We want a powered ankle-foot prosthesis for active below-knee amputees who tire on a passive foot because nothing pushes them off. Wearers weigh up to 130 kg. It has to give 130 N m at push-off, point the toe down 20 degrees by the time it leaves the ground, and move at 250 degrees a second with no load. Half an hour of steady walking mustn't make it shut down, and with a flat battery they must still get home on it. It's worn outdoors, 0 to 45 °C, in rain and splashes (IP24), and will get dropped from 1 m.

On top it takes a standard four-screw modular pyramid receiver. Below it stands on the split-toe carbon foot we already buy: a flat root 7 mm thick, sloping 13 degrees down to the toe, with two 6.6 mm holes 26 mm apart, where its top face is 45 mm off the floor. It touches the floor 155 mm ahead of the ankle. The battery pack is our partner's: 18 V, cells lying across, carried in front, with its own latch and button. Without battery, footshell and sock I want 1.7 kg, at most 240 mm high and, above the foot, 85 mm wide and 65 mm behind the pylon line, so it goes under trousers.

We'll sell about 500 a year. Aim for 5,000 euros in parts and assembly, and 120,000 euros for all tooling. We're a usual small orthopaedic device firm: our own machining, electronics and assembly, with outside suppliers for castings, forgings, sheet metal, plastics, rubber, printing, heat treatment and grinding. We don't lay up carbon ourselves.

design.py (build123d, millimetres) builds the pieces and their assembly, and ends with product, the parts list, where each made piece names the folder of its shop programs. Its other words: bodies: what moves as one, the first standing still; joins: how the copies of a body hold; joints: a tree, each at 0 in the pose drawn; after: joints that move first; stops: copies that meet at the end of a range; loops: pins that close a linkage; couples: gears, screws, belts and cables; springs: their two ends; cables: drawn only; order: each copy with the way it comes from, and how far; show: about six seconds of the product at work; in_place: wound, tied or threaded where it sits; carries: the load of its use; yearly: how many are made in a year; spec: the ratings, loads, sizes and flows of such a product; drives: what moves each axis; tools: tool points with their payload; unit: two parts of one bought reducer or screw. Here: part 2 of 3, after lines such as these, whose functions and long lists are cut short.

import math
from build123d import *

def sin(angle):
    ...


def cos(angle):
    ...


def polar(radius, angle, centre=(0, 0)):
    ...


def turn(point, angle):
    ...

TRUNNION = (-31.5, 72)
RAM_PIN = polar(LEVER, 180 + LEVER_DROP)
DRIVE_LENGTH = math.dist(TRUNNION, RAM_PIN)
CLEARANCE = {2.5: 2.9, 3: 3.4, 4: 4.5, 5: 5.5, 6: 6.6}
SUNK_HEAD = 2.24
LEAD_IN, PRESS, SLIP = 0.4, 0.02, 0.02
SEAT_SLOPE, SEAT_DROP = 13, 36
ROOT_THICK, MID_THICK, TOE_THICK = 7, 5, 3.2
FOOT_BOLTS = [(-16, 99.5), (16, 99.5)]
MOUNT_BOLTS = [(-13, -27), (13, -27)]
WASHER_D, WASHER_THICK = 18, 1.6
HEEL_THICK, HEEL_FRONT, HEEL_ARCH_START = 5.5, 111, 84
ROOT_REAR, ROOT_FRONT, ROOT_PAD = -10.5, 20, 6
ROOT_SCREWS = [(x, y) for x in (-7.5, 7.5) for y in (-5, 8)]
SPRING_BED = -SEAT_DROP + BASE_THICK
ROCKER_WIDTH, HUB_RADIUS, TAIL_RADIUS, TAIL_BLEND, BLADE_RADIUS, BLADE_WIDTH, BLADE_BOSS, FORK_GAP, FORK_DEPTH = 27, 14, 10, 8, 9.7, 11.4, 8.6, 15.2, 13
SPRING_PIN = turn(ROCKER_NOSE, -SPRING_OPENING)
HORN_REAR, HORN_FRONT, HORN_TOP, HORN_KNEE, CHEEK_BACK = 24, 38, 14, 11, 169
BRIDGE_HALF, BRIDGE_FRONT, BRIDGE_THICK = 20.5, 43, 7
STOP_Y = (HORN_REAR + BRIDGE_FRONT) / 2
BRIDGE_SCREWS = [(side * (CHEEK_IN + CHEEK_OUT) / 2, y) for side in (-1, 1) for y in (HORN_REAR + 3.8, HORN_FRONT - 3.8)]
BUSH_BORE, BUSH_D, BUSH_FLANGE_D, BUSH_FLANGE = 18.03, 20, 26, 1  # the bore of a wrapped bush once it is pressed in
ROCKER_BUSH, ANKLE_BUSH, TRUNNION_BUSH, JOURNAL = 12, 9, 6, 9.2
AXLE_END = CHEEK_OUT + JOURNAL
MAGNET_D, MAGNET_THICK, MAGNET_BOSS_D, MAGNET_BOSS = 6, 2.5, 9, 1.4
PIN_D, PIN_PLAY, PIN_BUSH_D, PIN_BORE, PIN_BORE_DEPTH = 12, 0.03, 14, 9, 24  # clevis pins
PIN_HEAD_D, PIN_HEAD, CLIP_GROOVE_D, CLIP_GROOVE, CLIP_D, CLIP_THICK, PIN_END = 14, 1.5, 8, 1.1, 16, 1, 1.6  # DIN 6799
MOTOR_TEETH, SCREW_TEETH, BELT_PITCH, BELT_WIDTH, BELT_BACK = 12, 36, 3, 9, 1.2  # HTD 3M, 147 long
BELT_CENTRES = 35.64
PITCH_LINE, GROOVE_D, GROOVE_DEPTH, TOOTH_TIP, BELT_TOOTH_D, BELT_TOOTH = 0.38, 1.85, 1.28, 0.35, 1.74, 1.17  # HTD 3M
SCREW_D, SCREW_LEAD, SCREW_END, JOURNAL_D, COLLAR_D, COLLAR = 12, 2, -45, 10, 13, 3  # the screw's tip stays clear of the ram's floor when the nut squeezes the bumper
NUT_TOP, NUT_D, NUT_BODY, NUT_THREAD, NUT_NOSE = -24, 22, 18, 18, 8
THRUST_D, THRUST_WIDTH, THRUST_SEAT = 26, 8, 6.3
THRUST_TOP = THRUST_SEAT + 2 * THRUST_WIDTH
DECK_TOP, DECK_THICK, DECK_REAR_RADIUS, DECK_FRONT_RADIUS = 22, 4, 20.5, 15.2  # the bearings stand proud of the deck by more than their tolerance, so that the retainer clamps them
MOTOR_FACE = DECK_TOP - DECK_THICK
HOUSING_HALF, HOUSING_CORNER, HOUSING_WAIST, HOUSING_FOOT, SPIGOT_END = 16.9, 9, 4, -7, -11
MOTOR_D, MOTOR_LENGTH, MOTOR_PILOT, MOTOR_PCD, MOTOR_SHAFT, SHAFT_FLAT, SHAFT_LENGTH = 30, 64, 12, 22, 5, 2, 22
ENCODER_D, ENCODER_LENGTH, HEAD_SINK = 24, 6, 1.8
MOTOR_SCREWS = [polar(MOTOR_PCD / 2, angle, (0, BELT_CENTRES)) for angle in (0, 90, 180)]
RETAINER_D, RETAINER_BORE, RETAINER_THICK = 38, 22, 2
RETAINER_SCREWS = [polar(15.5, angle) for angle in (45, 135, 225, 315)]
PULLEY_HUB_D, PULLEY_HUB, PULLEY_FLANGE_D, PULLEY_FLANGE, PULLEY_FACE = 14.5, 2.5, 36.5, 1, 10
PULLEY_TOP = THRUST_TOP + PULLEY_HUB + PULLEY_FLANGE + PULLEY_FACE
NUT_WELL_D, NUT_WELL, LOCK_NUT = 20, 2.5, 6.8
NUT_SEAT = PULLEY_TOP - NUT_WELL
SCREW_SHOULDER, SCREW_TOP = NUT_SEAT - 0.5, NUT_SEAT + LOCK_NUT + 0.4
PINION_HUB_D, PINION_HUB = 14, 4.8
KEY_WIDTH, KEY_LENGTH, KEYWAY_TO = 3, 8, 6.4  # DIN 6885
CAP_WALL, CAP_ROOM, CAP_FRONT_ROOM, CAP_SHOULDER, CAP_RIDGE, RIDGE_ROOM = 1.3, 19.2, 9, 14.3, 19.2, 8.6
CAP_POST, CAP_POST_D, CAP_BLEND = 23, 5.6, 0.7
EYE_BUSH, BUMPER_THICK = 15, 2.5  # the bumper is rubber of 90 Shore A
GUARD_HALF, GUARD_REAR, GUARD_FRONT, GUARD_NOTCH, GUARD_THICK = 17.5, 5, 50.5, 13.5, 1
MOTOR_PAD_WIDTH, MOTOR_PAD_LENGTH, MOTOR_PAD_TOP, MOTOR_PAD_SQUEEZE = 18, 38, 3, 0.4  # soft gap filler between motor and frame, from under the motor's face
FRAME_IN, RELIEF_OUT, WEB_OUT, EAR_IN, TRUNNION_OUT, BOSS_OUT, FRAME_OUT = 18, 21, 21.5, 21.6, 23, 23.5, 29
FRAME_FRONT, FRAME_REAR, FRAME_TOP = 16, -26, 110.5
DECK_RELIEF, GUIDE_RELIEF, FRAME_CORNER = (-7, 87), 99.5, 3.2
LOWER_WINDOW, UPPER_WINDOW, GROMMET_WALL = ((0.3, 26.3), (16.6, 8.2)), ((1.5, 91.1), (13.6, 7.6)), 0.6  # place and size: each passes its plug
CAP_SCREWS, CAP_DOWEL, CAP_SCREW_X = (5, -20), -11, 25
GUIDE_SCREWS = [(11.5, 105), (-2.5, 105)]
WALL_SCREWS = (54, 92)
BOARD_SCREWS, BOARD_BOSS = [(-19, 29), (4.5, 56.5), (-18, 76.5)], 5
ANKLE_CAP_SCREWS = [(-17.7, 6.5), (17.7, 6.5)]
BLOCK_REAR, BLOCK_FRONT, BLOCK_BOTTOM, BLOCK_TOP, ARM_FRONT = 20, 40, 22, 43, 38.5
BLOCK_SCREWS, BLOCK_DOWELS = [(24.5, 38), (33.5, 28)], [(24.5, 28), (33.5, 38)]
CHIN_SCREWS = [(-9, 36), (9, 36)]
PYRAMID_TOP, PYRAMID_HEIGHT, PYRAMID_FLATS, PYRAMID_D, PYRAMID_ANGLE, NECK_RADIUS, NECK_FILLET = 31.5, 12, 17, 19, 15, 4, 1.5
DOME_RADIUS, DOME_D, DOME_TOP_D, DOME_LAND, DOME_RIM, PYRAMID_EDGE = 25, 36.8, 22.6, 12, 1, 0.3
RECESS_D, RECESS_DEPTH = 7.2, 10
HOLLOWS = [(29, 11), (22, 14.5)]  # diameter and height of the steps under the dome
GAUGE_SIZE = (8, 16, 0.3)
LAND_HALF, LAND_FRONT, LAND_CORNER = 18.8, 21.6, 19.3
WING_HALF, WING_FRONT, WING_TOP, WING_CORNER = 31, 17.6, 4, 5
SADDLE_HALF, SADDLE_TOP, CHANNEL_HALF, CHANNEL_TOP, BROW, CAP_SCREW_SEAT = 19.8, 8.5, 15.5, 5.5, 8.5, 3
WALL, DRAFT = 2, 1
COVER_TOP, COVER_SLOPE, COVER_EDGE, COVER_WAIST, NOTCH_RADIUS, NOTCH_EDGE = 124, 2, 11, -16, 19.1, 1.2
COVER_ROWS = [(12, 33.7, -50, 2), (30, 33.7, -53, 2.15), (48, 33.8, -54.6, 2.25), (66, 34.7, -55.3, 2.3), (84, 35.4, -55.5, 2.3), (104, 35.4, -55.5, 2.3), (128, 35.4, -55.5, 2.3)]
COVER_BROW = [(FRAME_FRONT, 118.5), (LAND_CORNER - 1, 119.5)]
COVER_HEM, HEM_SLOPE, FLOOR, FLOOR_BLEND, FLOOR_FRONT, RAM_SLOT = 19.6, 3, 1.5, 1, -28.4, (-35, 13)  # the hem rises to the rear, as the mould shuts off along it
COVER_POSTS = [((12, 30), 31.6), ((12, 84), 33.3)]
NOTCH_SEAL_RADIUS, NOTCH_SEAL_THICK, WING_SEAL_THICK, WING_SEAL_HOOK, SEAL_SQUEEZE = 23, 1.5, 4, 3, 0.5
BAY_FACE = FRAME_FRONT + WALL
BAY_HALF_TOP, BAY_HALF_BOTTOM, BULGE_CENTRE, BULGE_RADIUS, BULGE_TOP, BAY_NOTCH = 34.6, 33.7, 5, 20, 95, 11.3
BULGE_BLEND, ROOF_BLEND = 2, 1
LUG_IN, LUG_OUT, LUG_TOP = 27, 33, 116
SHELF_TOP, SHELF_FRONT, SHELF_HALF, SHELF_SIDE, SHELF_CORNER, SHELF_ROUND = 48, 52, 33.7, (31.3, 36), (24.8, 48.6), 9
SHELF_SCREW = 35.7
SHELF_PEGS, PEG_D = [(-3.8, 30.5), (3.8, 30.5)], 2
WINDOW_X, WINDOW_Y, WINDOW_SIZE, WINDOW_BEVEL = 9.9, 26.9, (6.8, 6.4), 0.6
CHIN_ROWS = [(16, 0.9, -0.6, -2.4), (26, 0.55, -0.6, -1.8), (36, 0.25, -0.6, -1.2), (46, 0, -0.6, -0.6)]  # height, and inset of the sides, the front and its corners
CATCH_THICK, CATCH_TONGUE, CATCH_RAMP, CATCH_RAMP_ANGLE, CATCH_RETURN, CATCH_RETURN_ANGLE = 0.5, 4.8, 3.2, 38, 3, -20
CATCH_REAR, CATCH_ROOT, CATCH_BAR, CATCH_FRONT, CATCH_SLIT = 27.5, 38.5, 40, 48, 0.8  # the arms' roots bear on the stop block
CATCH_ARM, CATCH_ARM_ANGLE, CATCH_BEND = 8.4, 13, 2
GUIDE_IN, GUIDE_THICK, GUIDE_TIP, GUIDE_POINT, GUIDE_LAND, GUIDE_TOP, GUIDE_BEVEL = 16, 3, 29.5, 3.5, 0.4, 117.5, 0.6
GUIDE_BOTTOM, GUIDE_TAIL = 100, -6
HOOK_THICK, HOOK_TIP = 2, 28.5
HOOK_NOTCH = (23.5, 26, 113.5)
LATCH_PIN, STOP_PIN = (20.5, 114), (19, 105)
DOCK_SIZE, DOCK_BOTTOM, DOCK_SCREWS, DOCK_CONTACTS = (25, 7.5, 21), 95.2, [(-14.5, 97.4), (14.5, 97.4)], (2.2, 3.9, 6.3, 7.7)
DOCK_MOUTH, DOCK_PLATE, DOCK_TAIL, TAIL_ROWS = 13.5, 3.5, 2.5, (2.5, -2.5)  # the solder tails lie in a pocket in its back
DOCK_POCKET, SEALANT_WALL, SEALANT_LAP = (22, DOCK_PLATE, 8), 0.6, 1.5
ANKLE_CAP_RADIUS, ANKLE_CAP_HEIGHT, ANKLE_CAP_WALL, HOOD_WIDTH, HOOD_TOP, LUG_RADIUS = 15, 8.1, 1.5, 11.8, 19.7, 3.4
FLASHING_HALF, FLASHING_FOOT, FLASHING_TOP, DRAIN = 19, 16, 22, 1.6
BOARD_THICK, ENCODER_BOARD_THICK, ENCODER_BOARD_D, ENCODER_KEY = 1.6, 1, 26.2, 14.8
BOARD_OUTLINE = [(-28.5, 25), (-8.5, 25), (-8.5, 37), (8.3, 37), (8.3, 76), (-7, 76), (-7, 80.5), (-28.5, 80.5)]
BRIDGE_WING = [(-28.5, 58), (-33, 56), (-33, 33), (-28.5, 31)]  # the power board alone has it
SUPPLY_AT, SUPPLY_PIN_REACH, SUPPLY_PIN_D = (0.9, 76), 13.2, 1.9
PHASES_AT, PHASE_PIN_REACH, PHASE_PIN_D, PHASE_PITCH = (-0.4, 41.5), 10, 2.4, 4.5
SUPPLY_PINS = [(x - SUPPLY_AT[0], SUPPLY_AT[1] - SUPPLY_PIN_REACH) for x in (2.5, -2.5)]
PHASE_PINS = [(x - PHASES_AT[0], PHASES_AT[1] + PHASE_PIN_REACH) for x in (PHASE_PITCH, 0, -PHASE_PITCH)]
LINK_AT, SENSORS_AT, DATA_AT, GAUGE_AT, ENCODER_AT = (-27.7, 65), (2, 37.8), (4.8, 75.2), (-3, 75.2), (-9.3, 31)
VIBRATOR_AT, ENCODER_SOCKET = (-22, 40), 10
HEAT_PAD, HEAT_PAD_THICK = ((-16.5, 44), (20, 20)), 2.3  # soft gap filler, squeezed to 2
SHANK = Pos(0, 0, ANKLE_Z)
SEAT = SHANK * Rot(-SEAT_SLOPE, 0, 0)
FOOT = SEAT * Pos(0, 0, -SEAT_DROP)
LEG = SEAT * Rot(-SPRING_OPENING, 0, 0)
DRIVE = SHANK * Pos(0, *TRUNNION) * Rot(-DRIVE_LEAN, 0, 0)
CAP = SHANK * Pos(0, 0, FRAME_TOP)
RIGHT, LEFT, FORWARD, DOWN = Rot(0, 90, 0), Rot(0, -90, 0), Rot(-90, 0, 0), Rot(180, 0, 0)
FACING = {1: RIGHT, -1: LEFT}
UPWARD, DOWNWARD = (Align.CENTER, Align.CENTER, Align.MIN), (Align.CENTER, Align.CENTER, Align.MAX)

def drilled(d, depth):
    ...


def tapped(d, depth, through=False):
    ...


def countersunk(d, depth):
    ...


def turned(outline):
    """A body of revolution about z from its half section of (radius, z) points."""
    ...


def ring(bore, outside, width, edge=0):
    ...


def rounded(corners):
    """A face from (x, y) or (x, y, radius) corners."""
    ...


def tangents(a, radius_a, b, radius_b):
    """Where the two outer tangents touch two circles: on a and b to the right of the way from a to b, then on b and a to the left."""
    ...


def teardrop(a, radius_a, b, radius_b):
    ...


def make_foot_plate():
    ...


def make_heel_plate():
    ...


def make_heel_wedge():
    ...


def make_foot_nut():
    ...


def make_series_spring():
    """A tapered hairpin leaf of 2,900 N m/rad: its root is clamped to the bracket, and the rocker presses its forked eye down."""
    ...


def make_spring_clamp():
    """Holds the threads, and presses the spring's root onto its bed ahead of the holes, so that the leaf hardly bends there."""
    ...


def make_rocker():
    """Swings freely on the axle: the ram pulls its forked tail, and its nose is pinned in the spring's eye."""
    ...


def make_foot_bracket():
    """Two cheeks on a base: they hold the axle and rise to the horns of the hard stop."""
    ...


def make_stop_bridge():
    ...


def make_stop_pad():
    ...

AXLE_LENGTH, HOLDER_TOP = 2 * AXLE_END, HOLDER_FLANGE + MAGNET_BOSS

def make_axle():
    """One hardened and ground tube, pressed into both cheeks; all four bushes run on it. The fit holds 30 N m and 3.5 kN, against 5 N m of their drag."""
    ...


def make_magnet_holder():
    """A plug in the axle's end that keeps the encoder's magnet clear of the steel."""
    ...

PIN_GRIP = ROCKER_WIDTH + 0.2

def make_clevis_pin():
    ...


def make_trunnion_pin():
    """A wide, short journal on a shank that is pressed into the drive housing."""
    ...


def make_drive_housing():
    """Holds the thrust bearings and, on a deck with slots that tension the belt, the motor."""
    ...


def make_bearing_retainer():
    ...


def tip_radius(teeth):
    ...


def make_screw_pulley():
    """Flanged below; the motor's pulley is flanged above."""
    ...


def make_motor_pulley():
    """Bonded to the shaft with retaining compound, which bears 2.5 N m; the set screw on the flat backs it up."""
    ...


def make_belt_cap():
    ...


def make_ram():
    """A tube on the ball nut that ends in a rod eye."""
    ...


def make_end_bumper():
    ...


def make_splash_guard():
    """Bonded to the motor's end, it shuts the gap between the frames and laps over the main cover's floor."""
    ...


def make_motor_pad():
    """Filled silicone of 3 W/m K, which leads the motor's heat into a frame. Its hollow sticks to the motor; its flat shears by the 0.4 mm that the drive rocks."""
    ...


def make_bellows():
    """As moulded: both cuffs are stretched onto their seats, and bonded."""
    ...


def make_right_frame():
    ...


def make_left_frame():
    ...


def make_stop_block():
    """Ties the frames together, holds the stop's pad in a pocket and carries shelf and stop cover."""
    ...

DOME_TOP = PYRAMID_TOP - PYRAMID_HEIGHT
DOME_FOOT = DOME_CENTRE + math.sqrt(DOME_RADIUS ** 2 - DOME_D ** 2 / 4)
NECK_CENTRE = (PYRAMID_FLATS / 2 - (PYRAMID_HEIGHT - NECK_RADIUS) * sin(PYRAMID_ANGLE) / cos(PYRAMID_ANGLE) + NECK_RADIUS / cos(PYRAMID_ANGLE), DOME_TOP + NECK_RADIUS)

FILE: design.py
def dome_section():
    with BuildSketch() as sketch:
        with BuildLine():
            Polyline((DOME_D / 2, DOME_FOOT), (DOME_D / 2, DOME_LAND), (0, DOME_LAND), (0, PYRAMID_TOP), (PYRAMID_D / 2 - PYRAMID_EDGE, PYRAMID_TOP), (PYRAMID_D / 2, PYRAMID_TOP - PYRAMID_EDGE),
                     (PYRAMID_D / 2, DOME_TOP + NECK_FILLET))
            root = CenterArc((PYRAMID_D / 2 + NECK_FILLET, DOME_TOP + NECK_FILLET), NECK_FILLET, 180, 90)
            Line(root @ 1, (DOME_TOP_D / 2, DOME_TOP))
            RadiusArc((DOME_TOP_D / 2, DOME_TOP), (DOME_D / 2, DOME_FOOT), DOME_RADIUS)
        make_face()
        fillet(sketch.vertices().sort_by_distance((DOME_D / 2, DOME_FOOT))[0], DOME_RIM)
    return sketch.sketch


def make_pyramid_cap():
    """The dome stands clear of the main cover, so that a receiver tilts 7 degrees each way."""
    neck = NECK_CENTRE[0] - NECK_RADIUS * sin(PYRAMID_ANGLE) / cos(PYRAMID_ANGLE) - NECK_RADIUS / cos(PYRAMID_ANGLE)
    flank = rounded([(PYRAMID_FLATS / 2, PYRAMID_TOP), (neck, DOME_TOP, NECK_RADIUS), (DOME_D, DOME_TOP), (DOME_D, PYRAMID_TOP)])
    plan = rounded([(side * WING_HALF, y, r) for side, y, r in ((1, WING_FRONT, 1), (-1, WING_FRONT, 1), (-1, FRAME_REAR, WING_CORNER), (1, FRAME_REAR, WING_CORNER))])
    with BuildPart() as part:
        extrude(plan, amount=WING_TOP)
        with Locations((0, (WING_FRONT + FRAME_REAR) / 2)):
            Box(2 * SADDLE_HALF, WING_FRONT - FRAME_REAR, SADDLE_TOP, align=UPWARD)
        with BuildSketch(Plane.XY.offset(BROW)):
            with BuildLine():
                Line((LAND_HALF, 0), (LAND_HALF, LAND_CORNER))
                ThreePointArc((LAND_HALF, LAND_CORNER), (0, LAND_FRONT), (-LAND_HALF, LAND_CORNER))
                Line((-LAND_HALF, LAND_CORNER), (-LAND_HALF, 0))
                CenterArc((0, 0), LAND_HALF, 180, 180)
            make_face()
        extrude(amount=DOME_LAND - BROW)
        revolve(Plane.XZ * dome_section(), axis=Axis.Z)
        for angle in (0, 90, 180, 270):
            extrude(Rot(0, 0, angle) * (Plane.YZ * flank), amount=DOME_D / 2, both=True, mode=Mode.SUBTRACT)
        with Locations((0, 0, PYRAMID_TOP)):
            drilled(RECESS_D, RECESS_DEPTH)
        with Locations((0, 0, PYRAMID_TOP - RECESS_DEPTH)):
            Cone(0, RECESS_D / 2, 0.3 * RECESS_D, align=DOWNWARD, mode=Mode.SUBTRACT)
        Box(2 * CHANNEL_HALF, 80, CHANNEL_TOP, align=UPWARD, mode=Mode.SUBTRACT)
        with Locations(DOWN):
            for d, height in HOLLOWS:
                drilled(d, height)
        with Locations(*((side * CAP_SCREW_X, y, WING_TOP) for side in FACING for y in CAP_SCREWS)):
            drilled(CLEARANCE[5], WING_TOP)
            drilled(9.5, WING_TOP - CAP_SCREW_SEAT)
        with Locations(*((side * CAP_SCREW_X, CAP_DOWEL, WING_TOP) for side in FACING)):
            drilled(3 + SLIP, WING_TOP)
    return part.part


def cover_section(z, half, rear, fullness, inset):
    """A U that opens to the front: flanks that lean in by the draft, and a full round back."""
    front, half, rear = FRAME_FRONT + 4, half - inset, rear + inset
    width = lambda y: half - (FRAME_FRONT - y) * sin(DRAFT)
    right = [(width(y), y) for y in (front, 8, -4)]
    for angle in (0, 12, 26, 40, 54, 68, 80):
        y = COVER_WAIST + (rear - COVER_WAIST) * sin(angle) ** (2 / fullness)
        right.append((width(y) * cos(angle) ** (2 / fullness), y))
    points = [(x, y, z) for x, y in (*right, (0, rear), *((-x, y) for x, y in reversed(right)))]
    ways = [Vector(-sin(DRAFT), way * cos(DRAFT)) for way in (-1, 1)]
    return Face(Wire([Edge.make_spline(points, ways), Edge.make_line(points[-1], points[0])]))


def cover_body(inset):
    """The main cover's skin (inset 0) or its room (inset WALL), still closed at the front and the bottom."""
    with BuildPart() as part:
        loft([cover_section(z - inset * (z < COVER_HEM), half, rear, fullness, inset) for z, half, rear, fullness in COVER_ROWS])
        split(bisect_by=Plane(Pos(0, FRAME_FRONT, COVER_TOP - inset) * Rot(COVER_SLOPE, 0, 0)), keep=Keep.BOTTOM)
        fillet(part.faces().sort_by(Axis.Z)[-1].edges().sort_by(SortBy.LENGTH)[-1], COVER_EDGE - inset)
    return part.part


def cover_notch(radius=NOTCH_RADIUS, height=COVER_EDGE):
    """The notch round the dome, which widens to the front by the draft."""
    front = FRAME_FRONT + 6
    with BuildPart() as part:
        with BuildSketch(Plane.XY.offset(COVER_TOP - COVER_EDGE + 2)):
            Circle(radius)
            add(rounded([(radius, 0), (radius + front * sin(DRAFT), front), (-radius - front * sin(DRAFT), front), (-radius, 0)]))
        extrude(amount=height)
    return part.part


def cover_scallops(height=COVER_EDGE):
    with BuildPart() as part:
        with BuildSketch(Plane.XY.offset(COVER_TOP - COVER_EDGE + 2)):
            for side in FACING:
                add(rounded([(side * x, y) for x, y in ((LAND_HALF, 19), (25.5, 15.3), (31.5, 15.7), (33, 16.1), (33.4, 22), (LAND_HALF, 22))]))
        extrude(amount=height)
    return part.part


def cover_bounds(lift=0):
    """What is kept of the skin: all behind the bay wall and above the hem."""
    hem = (FRAME_FRONT, COVER_HEM + lift)
    rear = polar(FRAME_FRONT - COVER_ROWS[-1][2] + 2, 180 - HEM_SLOPE, hem)
    with BuildPart() as part:
        with BuildSketch(Plane.YZ):
            add(rounded([hem, *COVER_BROW, (COVER_BROW[1][0], COVER_TOP + 2), (rear[0], COVER_TOP + 2), rear]))
        extrude(amount=40, both=True)
    return part.part


def floor_opening():
    """Where the cover has no floor: round the frames, and in a slot for the ram."""
    (y, radius), front = RAM_SLOT, FRAME_FRONT + 6
    with BuildPart() as part:
        with BuildSketch():
            add(rounded([(radius, y), (radius + 0.5, FLOOR_FRONT), (40, FLOOR_FRONT), (40, front), (-40, front), (-40, FLOOR_FRONT), (-radius - 0.5, FLOOR_FRONT), (-radius, y)]))
            with Locations((0, y)):
                Circle(radius)
        extrude(amount=2 * COVER_HEM)
    return part.part


def cover_room(inset, floor):
    with BuildPart() as part:
        add(cover_body(inset))
        add(cover_bounds(floor) + floor_opening(), mode=Mode.INTERSECT)
    return part.part


def cover_shell():
    with BuildPart() as part:
        add(cover_body(0))
        add(cover_notch(), mode=Mode.SUBTRACT)
        top = part.faces().filter_by(GeomType.PLANE).sort_by(Axis.Z)[-1]
        fillet([edge for edge in top.edges() if Vector(edge.center().X, min(edge.center().Y, 0)).length < NOTCH_RADIUS + 1], NOTCH_EDGE)
        add(cover_bounds(), mode=Mode.INTERSECT)
        add(cover_room(WALL, FLOOR), mode=Mode.SUBTRACT)
        floor = part.faces().filter_by(Plane(Rot(-HEM_SLOPE, 0, 0))).sort_by(Axis.Z)[-1]
        fillet(floor.edges().sort_by(SortBy.LENGTH)[-1], FLOOR_BLEND)
        add(cover_scallops(), mode=Mode.SUBTRACT)
    return part.part


def make_main_cover():
    with BuildPart() as part:
        add(cover_shell())
        with Locations(*(Pos(side * (x + 2 * WALL), *place) * FACING[side] for side in FACING for place, x in COVER_POSTS)):
            drilled(CLEARANCE[3], 3 * WALL)
    return part.part


UNDER_COVER = Pos(0, FRAME_FRONT, COVER_TOP - WALL) * Rot(COVER_SLOPE, 0, 0) * Pos(0, -FRAME_FRONT, 0)


def make_notch_seal():
    """Bonded under the main cover's top, it presses on the wall of the cap's land all round the notch, and butts on the wing seals."""
    legs = FRAME_FRONT - WING_SEAL_THICK + SEAL_SQUEEZE
    with BuildPart() as part:
        with BuildSketch():
            for radius, mode in ((NOTCH_SEAL_RADIUS, Mode.ADD), (LAND_HALF - SEAL_SQUEEZE, Mode.SUBTRACT)):
                with Locations((0, legs)):
                    SlotCenterToCenter(2 * legs, 2 * radius, rotation=90, mode=mode)
            with Locations((0, legs)):
                Rectangle(4 * NOTCH_SEAL_RADIUS, 4 * NOTCH_SEAL_RADIUS, align=(Align.CENTER, Align.MIN), mode=Mode.SUBTRACT)
        extrude(amount=NOTCH_SEAL_THICK)
    return part.part


def make_wing_seal():
    """Hooks round a wing of the pyramid cap, behind the bay wall, and fills the room up to the main cover, which squeezes it."""
    flank, top, foot = COVER_ROWS[-1][1] - WALL + SEAL_SQUEEZE, COVER_TOP - WALL + SEAL_SQUEEZE, FRAME_TOP - WING_SEAL_HOOK
    cap = [(LAND_HALF, top), (LAND_HALF, FRAME_TOP + SADDLE_TOP), (SADDLE_HALF, FRAME_TOP + SADDLE_TOP), (SADDLE_HALF, FRAME_TOP + WING_TOP), (WING_HALF, FRAME_TOP + WING_TOP), (WING_HALF, FRAME_TOP)]
    with BuildPart() as part:
        extrude(rounded([*cap, (FRAME_OUT, FRAME_TOP), (FRAME_OUT, foot), (flank, foot, 1), (flank, top, COVER_EDGE - WALL + SEAL_SQUEEZE)]), amount=WING_SEAL_THICK, dir=(0, 0, 1))
    return part.part


def bulge_plan(radius, face, blend):
    """An arc round the motor that blends into a strip of wall, whose front lies at y = face."""
    with BuildSketch() as sketch:
        with Locations((0, BULGE_CENTRE)):
            Circle(radius)
        split(bisect_by=Plane.XZ.offset(-face), keep=Keep.BOTTOM)
        feet = sketch.vertices()
        with Locations((0, face)):
            Rectangle(2 * BULGE_RADIUS, WALL, align=(Align.CENTER, Align.MAX))
        fillet([sketch.vertices().sort_by_distance(foot)[0] for foot in feet], blend)
    return sketch.sketch


def bulge(radius, top, face=FRAME_FRONT, blend=BULGE_BLEND + WALL, roof=0):
    """The bay wall's swelling over the motor, or the room in it; its roof slopes for draft."""
    with BuildPart() as part:
        extrude(Plane.XY.offset(SHELF_TOP - WALL) * bulge_plan(radius, face, blend), amount=BULGE_TOP, dir=(0, 0, 1))
        split(bisect_by=Plane(Pos(0, BAY_FACE, top) * Rot(-3, 0, 0)), keep=Keep.BOTTOM)
        if roof:
            fillet(part.faces().sort_by(Axis.Z)[-1].edges().sort_by(Axis.Y)[-1], roof)
    return part.part


def make_bay_wall():
    """Its two tongues shut the cap's channel on either side of the dock."""
    top, slot_in, slot_out, slot_bottom = FRAME_TOP - 0.2, GUIDE_IN - 0.2, RELIEF_OUT + 0.2, GUIDE_BOTTOM - 0.2
    right = [(BAY_HALF_BOTTOM, SHELF_TOP - WALL), (BAY_HALF_TOP, COVER_ROWS[3][0]), (BAY_HALF_TOP, top + 3), (LUG_OUT, LUG_TOP), (WING_HALF + 0.3, LUG_TOP), (WING_HALF + 0.3, top), (slot_out, top), (slot_out, slot_bottom), (slot_in, slot_bottom), (slot_in, top),
             (CHANNEL_HALF - 0.2, top), (CHANNEL_HALF - 0.2, top + CHANNEL_TOP), (BAY_NOTCH, top + CHANNEL_TOP), (BAY_NOTCH, BULGE_TOP - WALL)]
    with BuildPart() as part:
        extrude(Plane.XZ.offset(-FRAME_FRONT) * rounded(right + [(-x, z) for x, z in reversed(right)]), amount=WALL, dir=(0, 1, 0))
        with Locations(*((side * (LUG_IN + LUG_OUT) / 2, WING_FRONT + 0.2, top - WALL) for side in FACING)):
            Box(LUG_OUT - LUG_IN, 1.5, LUG_TOP - top + WALL, align=(Align.CENTER, Align.MIN, Align.MIN))
        add(bulge(BULGE_RADIUS, BULGE_TOP, BAY_FACE, BULGE_BLEND))
        add(bulge(BULGE_RADIUS - WALL + 0.3, BULGE_TOP - 1.5, roof=ROOF_BLEND), mode=Mode.SUBTRACT)
        with Locations((0, BAY_FACE, BULGE_TOP - WALL)):
            Box(2 * BAY_NOTCH, WALL, 2 * WALL, align=(Align.CENTER, Align.MAX, Align.MIN), mode=Mode.SUBTRACT)
        with Locations(*(Pos(x, FRAME_FRONT, z) * FORWARD for x, z in DOCK_SCREWS)):
            Cone(2.2, 2.3, 4, align=DOWNWARD)
        with Locations(*(Pos(x, BAY_FACE, z) * FORWARD for x, z in DOCK_SCREWS)):
            drilled(1.7, WALL + 4)
        with Locations(*(Pos(side * CAP_SCREW_X, BAY_FACE, z) * FORWARD for side in FACING for z in WALL_SCREWS)):
            countersunk(2.5, WALL)
    return part.part


def shelf_plan(rear, sides=0, front=0, corners=0, radius=SHELF_ROUND):
    """The shelf's outline from y = rear, drawn in at the sides, the front and its corners."""
    root, side, tip = (SHELF_HALF - sides, rear), (SHELF_SIDE[0] - sides, SHELF_SIDE[1] - corners / 2), (SHELF_CORNER[0] - sides, SHELF_CORNER[1] - corners)
    flip = lambda point: (-point[0], point[1])
    with BuildSketch() as sketch:
        with BuildLine():
            ThreePointArc(root, side, tip)
            ThreePointArc(tip, (0, SHELF_FRONT - front), flip(tip))
            ThreePointArc(flip(tip), flip(side), flip(root))
            Line(flip(root), root)
        make_face()
        fillet([sketch.vertices().sort_by_distance(point)[0] for point in (tip, flip(tip))], radius)
    return sketch.face()


SHELF_LEG = SHELF_TOP - WALL - BLOCK_TOP - CATCH_THICK


def make_battery_shelf():
    with BuildPart() as part:
        extrude(shelf_plan(BAY_FACE + 0.1), amount=WALL, dir=(0, 0, 1))
        extrude(bulge_plan(BULGE_RADIUS + 0.15, BAY_FACE + 0.1, BULGE_BLEND), amount=WALL, dir=(0, 0, 1), mode=Mode.SUBTRACT)
        for side in FACING:
            with BuildSketch(), Locations((side * WINDOW_X, WINDOW_Y)):
                Rectangle(*WINDOW_SIZE)
            extrude(amount=WALL, mode=Mode.SUBTRACT)
            with BuildSketch(Plane.XY.offset(WALL - WINDOW_BEVEL)), Locations((side * WINDOW_X, WINDOW_Y)):
                Rectangle(*WINDOW_SIZE)
            extrude(amount=WINDOW_BEVEL, taper=-45, mode=Mode.SUBTRACT)
        with Locations(*SHELF_PEGS):
            Cone(PEG_D / 2 - 0.05, PEG_D / 2, SHELF_LEG + 2.5, align=DOWNWARD)
        with Locations((0, SHELF_SCREW)):
            Cone(2.8, 2.9, SHELF_LEG, align=DOWNWARD)
        with Locations((0, SHELF_SCREW, WALL)):
            countersunk(2.5, WALL + SHELF_LEG)
    return part.part


def chin_body(inset):
    with BuildPart() as part:
        loft([Pos(0, 0, z) * shelf_plan(FRAME_FRONT + 0.1, sides + inset, front + inset, corners + inset, SHELF_ROUND - inset) for z, sides, front, corners in CHIN_ROWS])
    return part.part


def chin_bosses():
    with BuildPart() as part:
        with Locations(*(Pos(x, BLOCK_FRONT, z) * FORWARD for x, z in CHIN_SCREWS)):
            Cone(4.5, 4.8, SHELF_FRONT - BLOCK_FRONT + 2, align=UPWARD)
        add(chin_body(WALL / 2), mode=Mode.INTERSECT)
    return part.part


def chin_wells():
    with BuildPart() as part:
        with Locations(*(Pos(x, BLOCK_FRONT + WALL, z) * FORWARD for x, z in CHIN_SCREWS)):
            Cone(3.1, 3.4, SHELF_FRONT - BLOCK_FRONT, align=UPWARD)
            Cylinder(CLEARANCE[3] / 2, WALL, align=DOWNWARD)
    return part.part


def make_stop_cover():
    """The chin under the battery shelf, which hides the hard stop."""
    with BuildPart() as part:
        add(chin_body(0))
        add(chin_body(WALL), mode=Mode.SUBTRACT)
        for z, slope, keep in ((CHIN_ROWS[0][0], DRAFT, Keep.TOP), (CHIN_ROWS[-1][0], -0.6 * DRAFT, Keep.BOTTOM)):
            split(bisect_by=Plane(Pos(0, FRAME_FRONT, z) * Rot(slope, 0, 0)), keep=keep)
        add(chin_bosses())
        add(chin_wells(), mode=Mode.SUBTRACT)
    return part.part


CATCH_KNEE = polar(CATCH_ARM, 180 - CATCH_ARM_ANGLE, (CATCH_ROOT, 0))
CATCH_CREST = polar(CATCH_RAMP, 180 - CATCH_RAMP_ANGLE, CATCH_KNEE)
CATCH_TIP = polar(CATCH_RETURN, 180 - CATCH_RETURN_ANGLE, CATCH_CREST)


def make_battery_catch():
    """A leaf under the shelf. The pack's two lugs stand in the windows and press its humps down by 1, with 15 N; the latch and its button are on the pack, and take the hooks."""
    t, tab = CATCH_THICK, WINDOW_X - CATCH_TONGUE / 2 - CATCH_SLIT
    lifted = lambda corner, before, after: polar(t / cos((after - before) / 2), 90 - (before + after) / 2, corner)
    arm = rounded([(CATCH_BAR, 0), (CATCH_BAR, t), (*lifted((CATCH_ROOT, 0), 0, CATCH_ARM_ANGLE), CATCH_BEND), (*lifted(CATCH_KNEE, CATCH_ARM_ANGLE, CATCH_RAMP_ANGLE), CATCH_BEND),
                   (*lifted(CATCH_CREST, CATCH_RAMP_ANGLE, CATCH_RETURN_ANGLE), CATCH_BEND + t), lifted(CATCH_TIP, CATCH_RETURN_ANGLE, CATCH_RETURN_ANGLE),
                   CATCH_TIP, (*CATCH_CREST, CATCH_BEND), (*CATCH_KNEE, CATCH_BEND + t), (CATCH_ROOT, 0, CATCH_BEND + t)])
    with BuildPart() as part:
        with BuildSketch():
            with Locations((0, CATCH_FRONT)):
                Rectangle(2 * WINDOW_X + CATCH_TONGUE, CATCH_FRONT - CATCH_BAR, align=(Align.CENTER, Align.MAX))
                Rectangle(2 * tab, CATCH_FRONT - CATCH_REAR, align=(Align.CENTER, Align.MAX))
        extrude(amount=t)
        for side in FACING:
            extrude(Plane.YZ.offset(side * WINDOW_X) * arm, amount=CATCH_TONGUE / 2, both=True)
        with Locations((0, SHELF_SCREW, t)):
            drilled(CLEARANCE[2.5], t)
        with Locations(*((*peg, t) for peg in SHELF_PEGS)):
            drilled(PEG_D + 0.2, t)
    return part.part


def guide_outline(tip, notch=()):
    head, tail = BAY_FACE + 0.1, FRAME_TOP - 0.2
    return rounded([(GUIDE_TAIL, GUIDE_BOTTOM, 1), (tip, GUIDE_BOTTOM, 1), (tip, GUIDE_TOP, 1), *notch, (head, GUIDE_TOP), (head, tail), (GUIDE_TAIL, tail, 1)])


def make_battery_guide():
    """A pointed blade with a bevelled top, which finds the slot in the pack."""
    with BuildPart() as part:
        extrude(guide_outline(GUIDE_TIP), amount=GUIDE_THICK, dir=(0, 0, 1))
        for face, point in ((0, (GUIDE_THICK - GUIDE_LAND) / 2), (GUIDE_THICK, (GUIDE_THICK + GUIDE_LAND) / 2)):
            extrude(Plane.XZ * rounded([(GUIDE_TIP - GUIDE_POINT, face), (GUIDE_TIP, point), (GUIDE_TIP, face)]), amount=2 * GUIDE_TOP, both=True, mode=Mode.SUBTRACT)
        for face, inward in ((0, GUIDE_BEVEL), (GUIDE_THICK, -GUIDE_BEVEL)):
            extrude(Plane.YZ * rounded([(GUIDE_TOP - GUIDE_BEVEL, face), (GUIDE_TOP, face + inward), (GUIDE_TOP, face)]), amount=2 * GUIDE_TIP, both=True, mode=Mode.SUBTRACT)
        with Locations(*((*place, GUIDE_THICK) for place in GUIDE_SCREWS)):
            tapped(3, GUIDE_THICK, through=True)
        for place, d in ((LATCH_PIN, 2.5 - PRESS), (STOP_PIN, 2 - PRESS)):
            with Locations((*place, GUIDE_THICK)):
                drilled(d, GUIDE_THICK)
    return part.part


def hook_outline():
    rear, front, floor = HOOK_NOTCH
    return guide_outline(HOOK_TIP, [(front - 0.8, GUIDE_TOP), (front, floor, 1), (rear, floor, 1), (rear, GUIDE_TOP)])

def make_battery_hook():
    with BuildPart() as part:
        extrude(hook_outline(), amount=HOOK_THICK, dir=(0, 0, 1))
        for places, d in ((GUIDE_SCREWS, CLEARANCE[3]), ([LATCH_PIN], CLEARANCE[2.5]), ([STOP_PIN], 2 - PRESS)):
            with Locations(*((*place, HOOK_THICK) for place in places)):
                drilled(d, HOOK_THICK)
    return part.part


def ankle_cap_body(inset):
    """A dish over the axle's end, with a shut hood over the encoder's lead."""
    with BuildPart() as part:
        with BuildSketch():
            Circle(ANKLE_CAP_RADIUS - inset)
            Rectangle(HOOD_WIDTH - 2 * inset, HOOD_TOP - inset, align=(Align.CENTER, Align.MIN))
        extrude(amount=ANKLE_CAP_HEIGHT - inset, taper=2 * DRAFT)
        fillet(part.faces().sort_by(Axis.Z)[-1].edges(), ANKLE_CAP_WALL + 0.2 - inset)
    return part.part


def make_ankle_cap():
    """Centred on the ear's pilot. Its flashing fills the gap behind the main cover's hem, and it drains at the bottom."""
    with BuildPart() as part:
        add(ankle_cap_body(0))
        with BuildSketch(), Locations((0, (FLASHING_FOOT + FLASHING_TOP) / 2)):
            RectangleRounded(2 * FLASHING_HALF, FLASHING_TOP - FLASHING_FOOT, 1)
        extrude(amount=ANKLE_CAP_WALL)
        for place in ANKLE_CAP_SCREWS:
            extrude(teardrop((0, 0), 2 * LUG_RADIUS, place, LUG_RADIUS), amount=ANKLE_CAP_WALL, dir=(0, 0, 1))
        add(ankle_cap_body(ANKLE_CAP_WALL), mode=Mode.SUBTRACT)
        Box(DRAIN, ANKLE_CAP_RADIUS + 1, DRAIN, align=(Align.CENTER, Align.MAX, Align.MIN), mode=Mode.SUBTRACT)
        with Locations(*((*place, ANKLE_CAP_WALL) for place in ANKLE_CAP_SCREWS)):
            drilled(CLEARANCE[2.5], ANKLE_CAP_WALL)
    return part.part


# ---- Boards
def side_board(side):
    with BuildPart() as part:
        extrude(rounded([(side * y, z, 1) for y, z in BOARD_OUTLINE + BRIDGE_WING * (side < 0)]), amount=BOARD_THICK, dir=(0, 0, 1))
        with Locations(*((side * y, z, BOARD_THICK) for y, z in BOARD_SCREWS)):
            drilled(2.7, BOARD_THICK)
    return part.part


def make_power_board():
    with BuildPart() as part:
        add(side_board(-1))
        for pins, d in ((SUPPLY_PINS, SUPPLY_PIN_D), (PHASE_PINS, PHASE_PIN_D)):
            with Locations(*((*pin, BOARD_THICK) for pin in pins)):
                drilled(d, BOARD_THICK)
    return part.part


def make_control_board():
    return side_board(1)


def make_encoder_board():
    with BuildPart() as part:
        with BuildSketch():
            Circle(ENCODER_BOARD_D / 2)
            Rectangle(HOOD_WIDTH - 2 * ANKLE_CAP_WALL - 0.8, ENCODER_KEY, align=(Align.CENTER, Align.MIN))
        extrude(amount=ENCODER_BOARD_THICK)
    return part.part


def make_thermal_pad():
    with BuildPart() as part:
        with BuildSketch():
            RectangleRounded(*HEAT_PAD[1], 2)
        extrude(amount=HEAT_PAD_THICK)
    return part.part


# ---- Bought parts
def make_screw(kind, d, length):
    r = d / 2
    head = {"ISO4762": [({3: 2.75, 5: 4.25}[d] if kind == "ISO4762" else 0, z) for z in (0, d)],
            "ISO7380": [(0.95 * d, 0), (0.95 * d, 0.1 * d), (0.75 * d, 0.38 * d), (0.4 * d, 0.55 * d)],
            "ISO10642": [(r, -d * (SUNK_HEAD - 1) / 2), (d * SUNK_HEAD / 2, 0)],
            "TAPPING": [(0.95 * d, 0), (0.95 * d, 0.48 * d), (0.64 * d, 0.83 * d)],
            "ISO4026": [(r, 0)], "ISO4017": [(5.7, 0), (5.7, 3.5), (4.8, 4)]}[kind]
    top, under = head[-1][1], [(r, 0)] if head[0][0] > r else []
    with BuildPart() as part:
        add(turned([(0, -length), (0.8 * r, -length), (r, 0.2 * r - length), *under, *head, (0, top)]))
        with BuildSketch(Plane.XY.offset(top)):
            RegularPolygon(5 if kind == "ISO4017" else {"ISO4762": 0.4, "ISO4026": 0.25}.get(kind, 0.31) * d, 6, major_radius=False)
        extrude(amount=-top - length if kind == "ISO4017" else -0.42 * d, mode=Mode.INTERSECT if kind == "ISO4017" else Mode.SUBTRACT)
    return part.part


def make_shelf_screw():
    with BuildPart() as part:
        add(turned([(0, -10), (1, -10), (1.25, -9.75), (1.25, -1.55), (2.8, 0), (0, 0)]))
        for angle in (0, 90):
            extrude(Rot(0, 0, angle) * (Plane.XZ * rounded([(-1.45, 0), (-0.4, -1.6), (0.4, -1.6), (1.45, 0)])), amount=0.3, both=True, mode=Mode.SUBTRACT)
    return part.part


def make_dowel(d, length):
    return turned([(0, 0), (0.4 * d, 0), (d / 2, d / 10), (d / 2, length - d / 10), (0.4 * d, length), (0, length)])


def make_grommet(size):
    """Lines a lead window; its two lips are left off"""
    with BuildPart() as part:
        with BuildSketch() as sketch:
            RectangleRounded(*size, FRAME_CORNER)
            offset(sketch.sketch, -GROMMET_WALL, mode=Mode.SUBTRACT)
        extrude(amount=WEB_OUT - FRAME_IN)
    return part.part


def make_lock_nut():
    with BuildPart() as part:
        with BuildSketch():
            RegularPolygon(6.5, 6, major_radius=False)
            Circle(4, mode=Mode.SUBTRACT)
        extrude(amount=LOCK_NUT)
    return part.part


def make_clip():
    with BuildPart() as part:
        add(ring(CLIP_GROOVE_D, CLIP_D, CLIP_THICK))
        Box(CLIP_D, 0.87 * CLIP_GROOVE_D, 2 * CLIP_THICK, align=(Align.MIN, Align.CENTER, Align.CENTER), mode=Mode.SUBTRACT)
    return part.part


def make_flanged_bush(length):
    a, b, c = BUSH_BORE / 2, BUSH_D / 2, BUSH_FLANGE_D / 2
    return turned([(a, BUSH_FLANGE), (c, BUSH_FLANGE), (c, 0), (b, 0), (b, BUSH_FLANGE - length), (a, BUSH_FLANGE - length)])


def make_motor():
    """Case, stator and encoder; z = 0 is the mounting face."""
    end = -MOTOR_LENGTH - ENCODER_LENGTH
    with BuildPart() as part:
        add(turned([(0, end), (ENCODER_D / 2, end), (ENCODER_D / 2, -MOTOR_LENGTH), (MOTOR_D / 2, -MOTOR_LENGTH), (MOTOR_D / 2, 0), (MOTOR_PILOT / 2, 0), (MOTOR_PILOT / 2, 1.5),
                    (2.53, 1.5), (2.53, -8), (8.5, -8), (8.5, 8 - MOTOR_LENGTH), (2.53, 8 - MOTOR_LENGTH), (2.53, end + 2), (0, end + 2)]))
        with Locations(*((x, y - BELT_CENTRES) for x, y in MOTOR_SCREWS)):
            drilled(3, 5)
    return part.part


def make_motor_rotor():
    r, end = MOTOR_SHAFT / 2, 2.1 - MOTOR_LENGTH - ENCODER_LENGTH
    with BuildPart() as part:
        add(turned([(0, end), (r, end), (r, 8.1 - MOTOR_LENGTH), (8, 8.1 - MOTOR_LENGTH), (8, -8.1), (r, -8.1), (r, SHAFT_LENGTH), (0, SHAFT_LENGTH)]))
        with Locations((SHAFT_FLAT, 0, SHAFT_LENGTH)):
            Box(2, MOTOR_SHAFT, 8, align=(Align.MIN, Align.CENTER, Align.MAX), mode=Mode.SUBTRACT)
    return part.part


KEY_AT = (JOURNAL_D / 2 - 1.8, 0, THRUST_TOP + 1.5)


def make_key():
    with BuildPart() as part:
        with BuildSketch(Plane.YZ), Locations((0, KEY_LENGTH / 2)):
            SlotOverall(KEY_LENGTH, KEY_WIDTH, rotation=90)
        extrude(amount=KEY_WIDTH)
    return part.part


def make_ball_screw():
    seat, collar, top = SCREW_SHOULDER, THRUST_SEAT - COLLAR, SCREW_TOP
    with BuildPart() as part:
        add(turned([(0, SCREW_END), (SCREW_D / 2 - 1, SCREW_END), (SCREW_D / 2, SCREW_END + 1), (SCREW_D / 2, collar), (COLLAR_D / 2, collar), (COLLAR_D / 2, THRUST_SEAT),
                    (JOURNAL_D / 2, THRUST_SEAT), (JOURNAL_D / 2, seat), (4, seat), (4, top), (0, top)]))
        add(Pos(*KEY_AT) * make_key(), mode=Mode.SUBTRACT)
    return part.part


def make_ball_nut():
    a, end = SCREW_D / 2 + 0.05, -NUT_BODY - NUT_NOSE
    return turned([(a, 0), (NUT_D / 2, 0), (NUT_D / 2, -NUT_BODY), (NUT_THREAD / 2, -NUT_BODY), (NUT_THREAD / 2, end), (a, end)])


def make_belt():
    """Teeth are drawn on the free runs only"""
    circles = (0, 0), tip_radius(SCREW_TEETH), (0, BELT_CENTRES), tip_radius(MOTOR_TEETH)
    p, q, r, s = (Vector(point) for point in tangents(*circles))
    with BuildPart() as part:
        with BuildSketch():
            add(teardrop(circles[0], circles[1] + BELT_BACK, circles[2], circles[3] + BELT_BACK))
            add(teardrop(*circles), mode=Mode.SUBTRACT)
            for a, b, inward in ((p, q, 90), (s, r, -90)):
                along = (b - a).normalized()
                with Locations(*(a + along * BELT_PITCH * k + along.rotate(Axis.Z, inward) * (BELT_TOOTH - BELT_TOOTH_D / 2) for k in range(3, 10))):
                    Circle(BELT_TOOTH_D / 2)
        extrude(amount=BELT_WIDTH)
    return part.part


def make_dock():
    """The body of the eight-way battery connector; z = 0 is its lower edge, y = 0 its back."""
    with BuildPart() as part:
        Box(*DOCK_SIZE, align=(Align.CENTER, Align.MIN, Align.MIN))
        with BuildSketch(Plane.XZ), Locations((0, DOCK_SCREWS[0][1] - DOCK_BOTTOM)):
            SlotCenterToCenter(2 * DOCK_SCREWS[1][0], 4.4)
        extrude(amount=-1)
        with Locations((0, DOCK_PLATE, DOCK_MOUTH)):
            Box(17.5, DOCK_SIZE[1], 8, align=(Align.CENTER, Align.MIN, Align.CENTER), mode=Mode.SUBTRACT)
            Box(20, 0.5, 10, align=(Align.CENTER, Align.MIN, Align.CENTER), mode=Mode.SUBTRACT)
            Box(*DOCK_POCKET, align=(Align.CENTER, Align.MAX, Align.CENTER), mode=Mode.SUBTRACT)
        with Locations(*(Pos(x, DOCK_SIZE[1], z - DOCK_BOTTOM) * FORWARD for x, z in DOCK_SCREWS)):
            drilled(2.4, DOCK_SIZE[1])
            drilled(4.4, DOCK_SIZE[1] - 1)
    return part.part


def make_dock_contacts():
    with BuildPart() as part:
        Box(20, 0.5, 10, align=(Align.CENTER, Align.MIN, Align.CENTER))
        with Locations(*((side * x, 0, 0) for side in FACING for x in DOCK_CONTACTS)):
            Box(0.6, 4, 5, align=(Align.CENTER, Align.MIN, Align.CENTER))
        with Locations(*((side * x, 0, TAIL_ROWS[k // 2]) for side in FACING for k, x in enumerate(DOCK_CONTACTS))):
            Box(0.6, DOCK_TAIL, 2, align=(Align.CENTER, Align.MAX, Align.CENTER))
    return part.part


def make_dock_potting():
    """Fills the dock's pocket once the leads are soldered to the tails."""
    with BuildPart() as part:
        Box(*DOCK_POCKET, align=(Align.CENTER, Align.MAX, Align.CENTER))
        add(make_dock_contacts(), mode=Mode.SUBTRACT)
    return part.part


def make_socket(width, depth, height):
    """A side-entry socket on a board at z = 0; its mouth is at y = 0 and faces +y."""
    with BuildPart() as part:
        Box(width, depth, height, align=(Align.CENTER, Align.MAX, Align.MIN))
        with Locations((0, 0, height / 2)):
            Box(width - 1.6, 0.7 * depth, height - 1.2, align=(Align.CENTER, Align.MAX, Align.CENTER), mode=Mode.SUBTRACT)
    return part.part


def make_plug(width, depth, height, grip):
    with BuildPart() as part:
        with Locations((0, 0, height / 2)):
            Box(width - 0.4, grip, height - 0.2, align=(Align.CENTER, Align.MIN, Align.CENTER))
            Box(width - 1.6 + PRESS, 0.7 * depth, height - 1.2 + PRESS, align=(Align.CENTER, Align.MAX, Align.CENTER))
    return part.part


def make_plug_sealant(width, depth, height, grip):
    """A skin of sealant over a plug whose socket faces up: it laps onto the socket and closes round the leads."""
    with BuildPart() as part:
        with Locations((0, -SEALANT_LAP, 0)):
            Box(width + 2 * SEALANT_WALL, SEALANT_LAP + grip + SEALANT_WALL, height + SEALANT_WALL, align=(Align.CENTER, Align.MIN, Align.MIN))
        with Locations((0, grip + SEALANT_WALL, 0)):
            Box(width - 0.4, grip - SEALANT_WALL, SEALANT_WALL, align=(Align.CENTER, Align.MAX, Align.MAX))
        Box(width, depth, height, align=(Align.CENTER, Align.MAX, Align.MIN), mode=Mode.SUBTRACT)
        with Locations((0, 0, height / 2)):
            Box(width - 0.4, grip, height - 0.2, align=(Align.CENTER, Align.MIN, Align.CENTER), mode=Mode.SUBTRACT)
    return part.part


XT30, PHASE_SOCKET = (10.2, 9, 5.2), (14.2, 9, 5.2)
WAYS = {"Link": 14, "Sensor": 8, "Gauge": 5, "Signal": 4, "Data": 3}  # each lead has a number of ways of its own, so that no two can be swapped
SH = {kind: (ways + 2, 4.25, 2.9) for kind, ways in WAYS.items()}  # JST SH, 1 mm pitch
POWER_GRIP, SIGNAL_GRIP = 7, 2
SIDE = {1: Location(Plane.YZ), -1: Location(Plane((0, 0, 0), (0, -1, 0), (-1, 0, 0)))}
BOARD = {side: SHANK * Pos(side * BOSS_OUT, 0, 0) * SIDE[side] for side in FACING}
ENCODER = SHANK * Pos(FRAME_OUT + ANKLE_CAP_HEIGHT - ANKLE_CAP_WALL, 0, 0) * SIDE[-1]


def on_board(side, place, mouth):
    """A place on a side board; mouth is the way it faces, as an angle from the toe toward the top."""
    return BOARD[side] * Pos(side * place[0], place[1], BOARD_THICK) * Rot(0, 0, side * (mouth - 90))


SUPPLY, PHASES = on_board(-1, SUPPLY_AT, 90), on_board(-1, PHASES_AT, -90)
LINKS = [on_board(side, LINK_AT, 180) for side in (-1, 1)]
SENSORS, DATA, GAUGE = on_board(1, SENSORS_AT, -90), on_board(1, DATA_AT, 90), on_board(1, GAUGE_AT, 90)
ENCODER_PORTS = [on_board(1, ENCODER_AT, 0), ENCODER * Pos(0, ENCODER_SOCKET, ENCODER_BOARD_THICK)]
SIDES = (1, -1)


def across(side, x, place=(0, 0)):
    """A place on the shank's flank, with z pointing outward."""
    return SHANK * Pos(side * x, *place) * FACING[side]


if __name__ == "__main__":
    sunk_5x20, sunk_25x8, sunk_25x12 = (make_screw("ISO10642", *size) for size in ((5, 20), (2.5, 8), (2.5, 12)))
    button_25x6, button_25x20, button_3x6, button_3x8, button_4x12 = (make_screw("ISO7380", *size) for size in ((2.5, 6), (2.5, 20), (3, 6), (3, 8), (4, 12)))
    socket_3x10, socket_5x12, hex_6x14, hex_6x20 = make_screw("ISO4762", 3, 10), make_screw("ISO4762", 5, 12), make_screw("ISO4017", 6, 14), make_screw("ISO4017", 6, 20)
    tapping, dowel, latch_pin, stop_pin = make_screw("TAPPING", 2.2, 6.5), make_dowel(3, 10), make_dowel(2.5, 8), make_dowel(2, 6)
    washer, foot_nut, rocker_bush = ring(6.4, WASHER_D, WASHER_THICK), make_foot_nut(), make_flanged_bush(ROCKER_BUSH)
    ankle_bush, lower_grommet, upper_grommet = make_flanged_bush(ANKLE_BUSH), make_grommet(LOWER_WINDOW[1]), make_grommet(UPPER_WINDOW[1])
    thrust_inner, thrust_outer = ring(JOURNAL_D, 15.1, THRUST_WIDTH), ring(15.3, THRUST_D, THRUST_WIDTH)
    trunnion_pin, trunnion_bush = make_trunnion_pin(), make_flanged_bush(TRUNNION_BUSH)
    motor_pad, wing_seal = make_motor_pad(), make_wing_seal()
    clevis_pin, clip, eye_bush, eyes = make_clevis_pin(), make_clip(), ring(PIN_D, PIN_BUSH_D, EYE_BUSH), (RAM_PIN, turn(SPRING_PIN, -SEAT_SLOPE))
    guide, hook, ankle_cap = make_battery_guide(), make_battery_hook(), make_ankle_cap()
    link_socket, link_plug, signal_socket, signal_plug = make_socket(*SH["Link"]), make_plug(*SH["Link"], SIGNAL_GRIP), make_socket(*SH["Signal"]), make_plug(*SH["Signal"], SIGNAL_GRIP)
    heel_face, motor_at = -MID_THICK - HEEL_THICK, DRIVE * Pos(0, BELT_CENTRES, MOTOR_FACE)
    assembly = Compound(children=[
        FOOT * make_foot_plate(),  # Foot plate-1
        FOOT * make_heel_plate(),  # Heel plate-1
        FOOT * make_heel_wedge(),  # Heel wedge-1
        *[FOOT * Pos(*at) * washer for at in FOOT_BOLTS],  # Foot washer
        *[FOOT * Pos(*at, -ROOT_THICK) * DOWN * washer for at in MOUNT_BOLTS],  # Foot washer
        *[FOOT * Pos(*at, WASHER_THICK) * Rot(0, 0, spin) * hex_6x14 for at, spin in zip(FOOT_BOLTS, (0, 45))],  # Heel bolt, thread lock
        *[FOOT * Pos(*at, heel_face) * foot_nut for at in FOOT_BOLTS],  # Foot nut
        *[FOOT * Pos(*at, -ROOT_THICK - WASHER_THICK) * DOWN * hex_6x20 for at in MOUNT_BOLTS],  # Foot bolt, thread lock
        SEAT * make_foot_bracket(),  # Foot bracket-1
        SEAT * make_series_spring(),  # Series spring-1
        SEAT * Pos(0, 0, SPRING_BED + ROOT_PAD) * make_spring_clamp(),  # Spring clamp-1
        *[FOOT * Pos(*at) * DOWN * sunk_5x20 for at in ROOT_SCREWS],  # Spring screw, thread lock
        LEG * make_rocker(),  # Rocker-1
        *[across(side, ROCKER_WIDTH / 2) * rocker_bush for side in SIDES],  # Rocker bush
        SHANK * Pos(0, STOP_Y, HORN_TOP) * make_stop_bridge(),  # Stop bridge-1
        *[SHANK * Pos(*at, HORN_TOP + BRIDGE_THICK) * sunk_25x12 for at in BRIDGE_SCREWS],  # Bridge screw, thread lock
        across(1, AXLE_END) * make_axle(),  # Axle-1
        across(1, AXLE_END) * make_magnet_holder(),  # Magnet holder-1
        across(1, AXLE_END + HOLDER_TOP - MAGNET_THICK) * Cylinder(MAGNET_D / 2, MAGNET_THICK, align=UPWARD),  # Encoder magnet-1
        *[across(side, EAR_IN) * DOWN * ankle_bush for side in SIDES],  # Ankle bush
        *[across(1, ROCKER_WIDTH / 2, at) * clevis_pin for at in eyes],  # Clevis pin
        *[across(-1, PIN_GRIP - ROCKER_WIDTH / 2 + 0.05, at) * clip for at in eyes],  # Pin clip
        *[across(1, -EYE_BUSH / 2, at) * eye_bush for at in eyes],  # Eye bush
        DRIVE * Pos(0, 0, -DRIVE_LENGTH) * make_ram(),  # Ram-1
        DRIVE * Pos(0, 0, NUT_TOP) * make_ball_nut(),  # Ball nut-1
        DRIVE * make_ball_screw(),  # Ball screw-1
        DRIVE * make_bellows(),  # Bellows-1
        DRIVE * Pos(0, 0, HOUSING_FOOT - BUMPER_THICK) * make_end_bumper(),  # End bumper-1
        DRIVE * make_drive_housing(),  # Drive housing-1
        *[across(side, HOUSING_HALF, TRUNNION) * trunnion_pin for side in SIDES],  # Trunnion pin
        *[DRIVE * Pos(0, 0, THRUST_SEAT + k * THRUST_WIDTH) * thrust_inner for k in (0, 1)],  # Thrust bearing inner
        *[DRIVE * Pos(0, 0, THRUST_SEAT + k * THRUST_WIDTH) * thrust_outer for k in (0, 1)],  # Thrust bearing outer
        DRIVE * Pos(0, 0, THRUST_TOP) * make_bearing_retainer(),  # Bearing retainer-1
        *[DRIVE * Pos(*at, THRUST_TOP + RETAINER_THICK) * sunk_25x8 for at in RETAINER_SCREWS],  # Retainer screw, thread lock
        DRIVE * Pos(*KEY_AT) * make_key(),  # Pulley key-1
        DRIVE * Pos(0, 0, THRUST_TOP) * make_screw_pulley(),  # Screw pulley-1
        DRIVE * Pos(0, 0, NUT_SEAT) * make_lock_nut(),  # Lock nut, thread lock-1
        motor_at * make_motor(),  # Motor-1
        motor_at * make_motor_rotor(),  # Motor rotor-1
        *[motor_at * Pos(0, 0, -MOTOR_PAD_TOP - MOTOR_PAD_LENGTH / 2) * Rot(0, 0, 90 - 90 * side) * motor_pad for side in SIDES],  # Motor pad
        DRIVE * Pos(0, 0, MOTOR_FACE - MOTOR_LENGTH - GUARD_THICK) * make_splash_guard(),  # Splash guard-1
        *[DRIVE * Pos(*at, DECK_TOP - HEAD_SINK) * button_3x6 for at in MOTOR_SCREWS],  # Motor screw, thread lock
        DRIVE * Pos(0, BELT_CENTRES, PULLEY_TOP - PULLEY_FACE) * make_motor_pulley(),  # Motor pulley-1
        DRIVE * Pos(SHAFT_FLAT + 5, BELT_CENTRES, PULLEY_TOP + PINION_HUB / 2) * RIGHT * make_screw("ISO4026", 3, 5),  # Pulley set screw, thread lock-1
        DRIVE * Pos(0, 0, PULLEY_TOP - (PULLEY_FACE + BELT_WIDTH) / 2) * make_belt(),  # Belt-1
        DRIVE * Pos(0, 0, DECK_TOP) * make_belt_cap(),  # Belt cap-1
        DRIVE * Pos(0, CAP_POST, DECK_TOP + CAP_RIDGE + CAP_WALL - 4) * button_25x20,  # Belt cap screw-1
        SHANK * make_right_frame(),  # Right frame-1
        SHANK * make_left_frame(),  # Left frame-1
        *[across(side, FRAME_IN, TRUNNION) * DOWN * trunnion_bush for side in SIDES],  # Trunnion bush
        *[SHANK * Pos(side * FRAME_IN, *LOWER_WINDOW[0]) * SIDE[side] * lower_grommet for side in SIDES],  # Lower grommet
        *[SHANK * Pos(side * FRAME_IN, *UPPER_WINDOW[0]) * SIDE[side] * upper_grommet for side in SIDES],  # Upper grommet
        SHANK * make_stop_block(),  # Stop block-1
        SHANK * Pos(0, STOP_Y, HORN_TOP + BRIDGE_THICK) * make_stop_pad(),  # Stop pad-1
        *[across(side, FRAME_IN - 4.5, at) * dowel for side in SIDES for at in BLOCK_DOWELS],  # Dowel
        *[CAP * Pos(side * CAP_SCREW_X, CAP_DOWEL, -5.5) * dowel for side in SIDES],  # Dowel
        *[across(side, BOSS_OUT, at) * button_4x12 for side in SIDES for at in BLOCK_SCREWS],  # Block screw, thread lock
        CAP * make_pyramid_cap(),  # Pyramid cap-1
        CAP * Pos(0, 0, HOLLOWS[-1][1]) * Box(*GAUGE_SIZE, align=DOWNWARD),  # Strain gauge-1
        *[CAP * Pos(side * CAP_SCREW_X, y, CAP_SCREW_SEAT) * socket_5x12 for side in SIDES for y in CAP_SCREWS],  # Pyramid screw, thread lock
        BOARD[-1] * make_power_board(),  # Power board-1
        BOARD[1] * make_control_board(),  # Control board-1
        ENCODER * make_encoder_board(),  # Encoder board-1
        SHANK * Pos(HEAT_PAD_THICK - BOSS_OUT, *HEAT_PAD[0]) * SIDE[-1] * make_thermal_pad(),  # Thermal pad-1
        *[across(side, BOSS_OUT + BOARD_THICK, at) * button_25x6 for side in SIDES for at in BOARD_SCREWS],  # Board screw, thread lock
        on_board(1, VIBRATOR_AT, 90) * Cylinder(5, 2.7, align=UPWARD),  # Vibration motor-1
        SUPPLY * make_socket(*XT30),  # Supply socket-1
        SUPPLY * make_plug(*XT30, POWER_GRIP),  # Supply plug-1
        PHASES * make_socket(*PHASE_SOCKET),  # Phase socket-1
        PHASES * make_plug(*PHASE_SOCKET, POWER_GRIP),  # Phase plug-1
        *[place * link_socket for place in LINKS],  # Link socket
        *[place * link_plug for place in LINKS],  # Link plug
        SENSORS * make_socket(*SH["Sensor"]),  # Sensor socket-1
        SENSORS * make_plug(*SH["Sensor"], SIGNAL_GRIP),  # Sensor plug-1
        *[place * signal_socket for place in ENCODER_PORTS],  # Signal socket
        *[place * signal_plug for place in ENCODER_PORTS],  # Signal plug
        DATA * make_socket(*SH["Data"]),  # Data socket-1
        DATA * make_plug(*SH["Data"], SIGNAL_GRIP),  # Data plug-1
        GAUGE * make_socket(*SH["Gauge"]),  # Gauge socket-1
        GAUGE * make_plug(*SH["Gauge"], SIGNAL_GRIP),  # Gauge plug-1
        SUPPLY * make_plug_sealant(*XT30, POWER_GRIP),  # Supply plug sealant-1
        DATA * make_plug_sealant(*SH["Data"], SIGNAL_GRIP),  # Data plug sealant-1
        GAUGE * make_plug_sealant(*SH["Gauge"], SIGNAL_GRIP),  # Gauge plug sealant-1
        *[SHANK * Pos(side * FRAME_OUT, 0, 0) * SIDE[side] * ankle_cap for side in SIDES],  # Ankle cap
        *[across(side, FRAME_OUT + ANKLE_CAP_WALL, at) * button_25x6 for side in SIDES for at in ANKLE_CAP_SCREWS],  # Ankle cap screw
        SHANK * make_bay_wall(),  # Bay wall-1
        *[SHANK * Pos(side * CAP_SCREW_X, BAY_FACE, z) * FORWARD * sunk_25x8 for side in SIDES for z in WALL_SCREWS],  # Wall screw
        SHANK * Pos(0, BAY_FACE, DOCK_BOTTOM) * make_dock(),  # Dock connector-1
        SHANK * Pos(0, BAY_FACE + DOCK_PLATE, DOCK_BOTTOM + DOCK_MOUTH) * make_dock_contacts(),  # Dock contacts-1
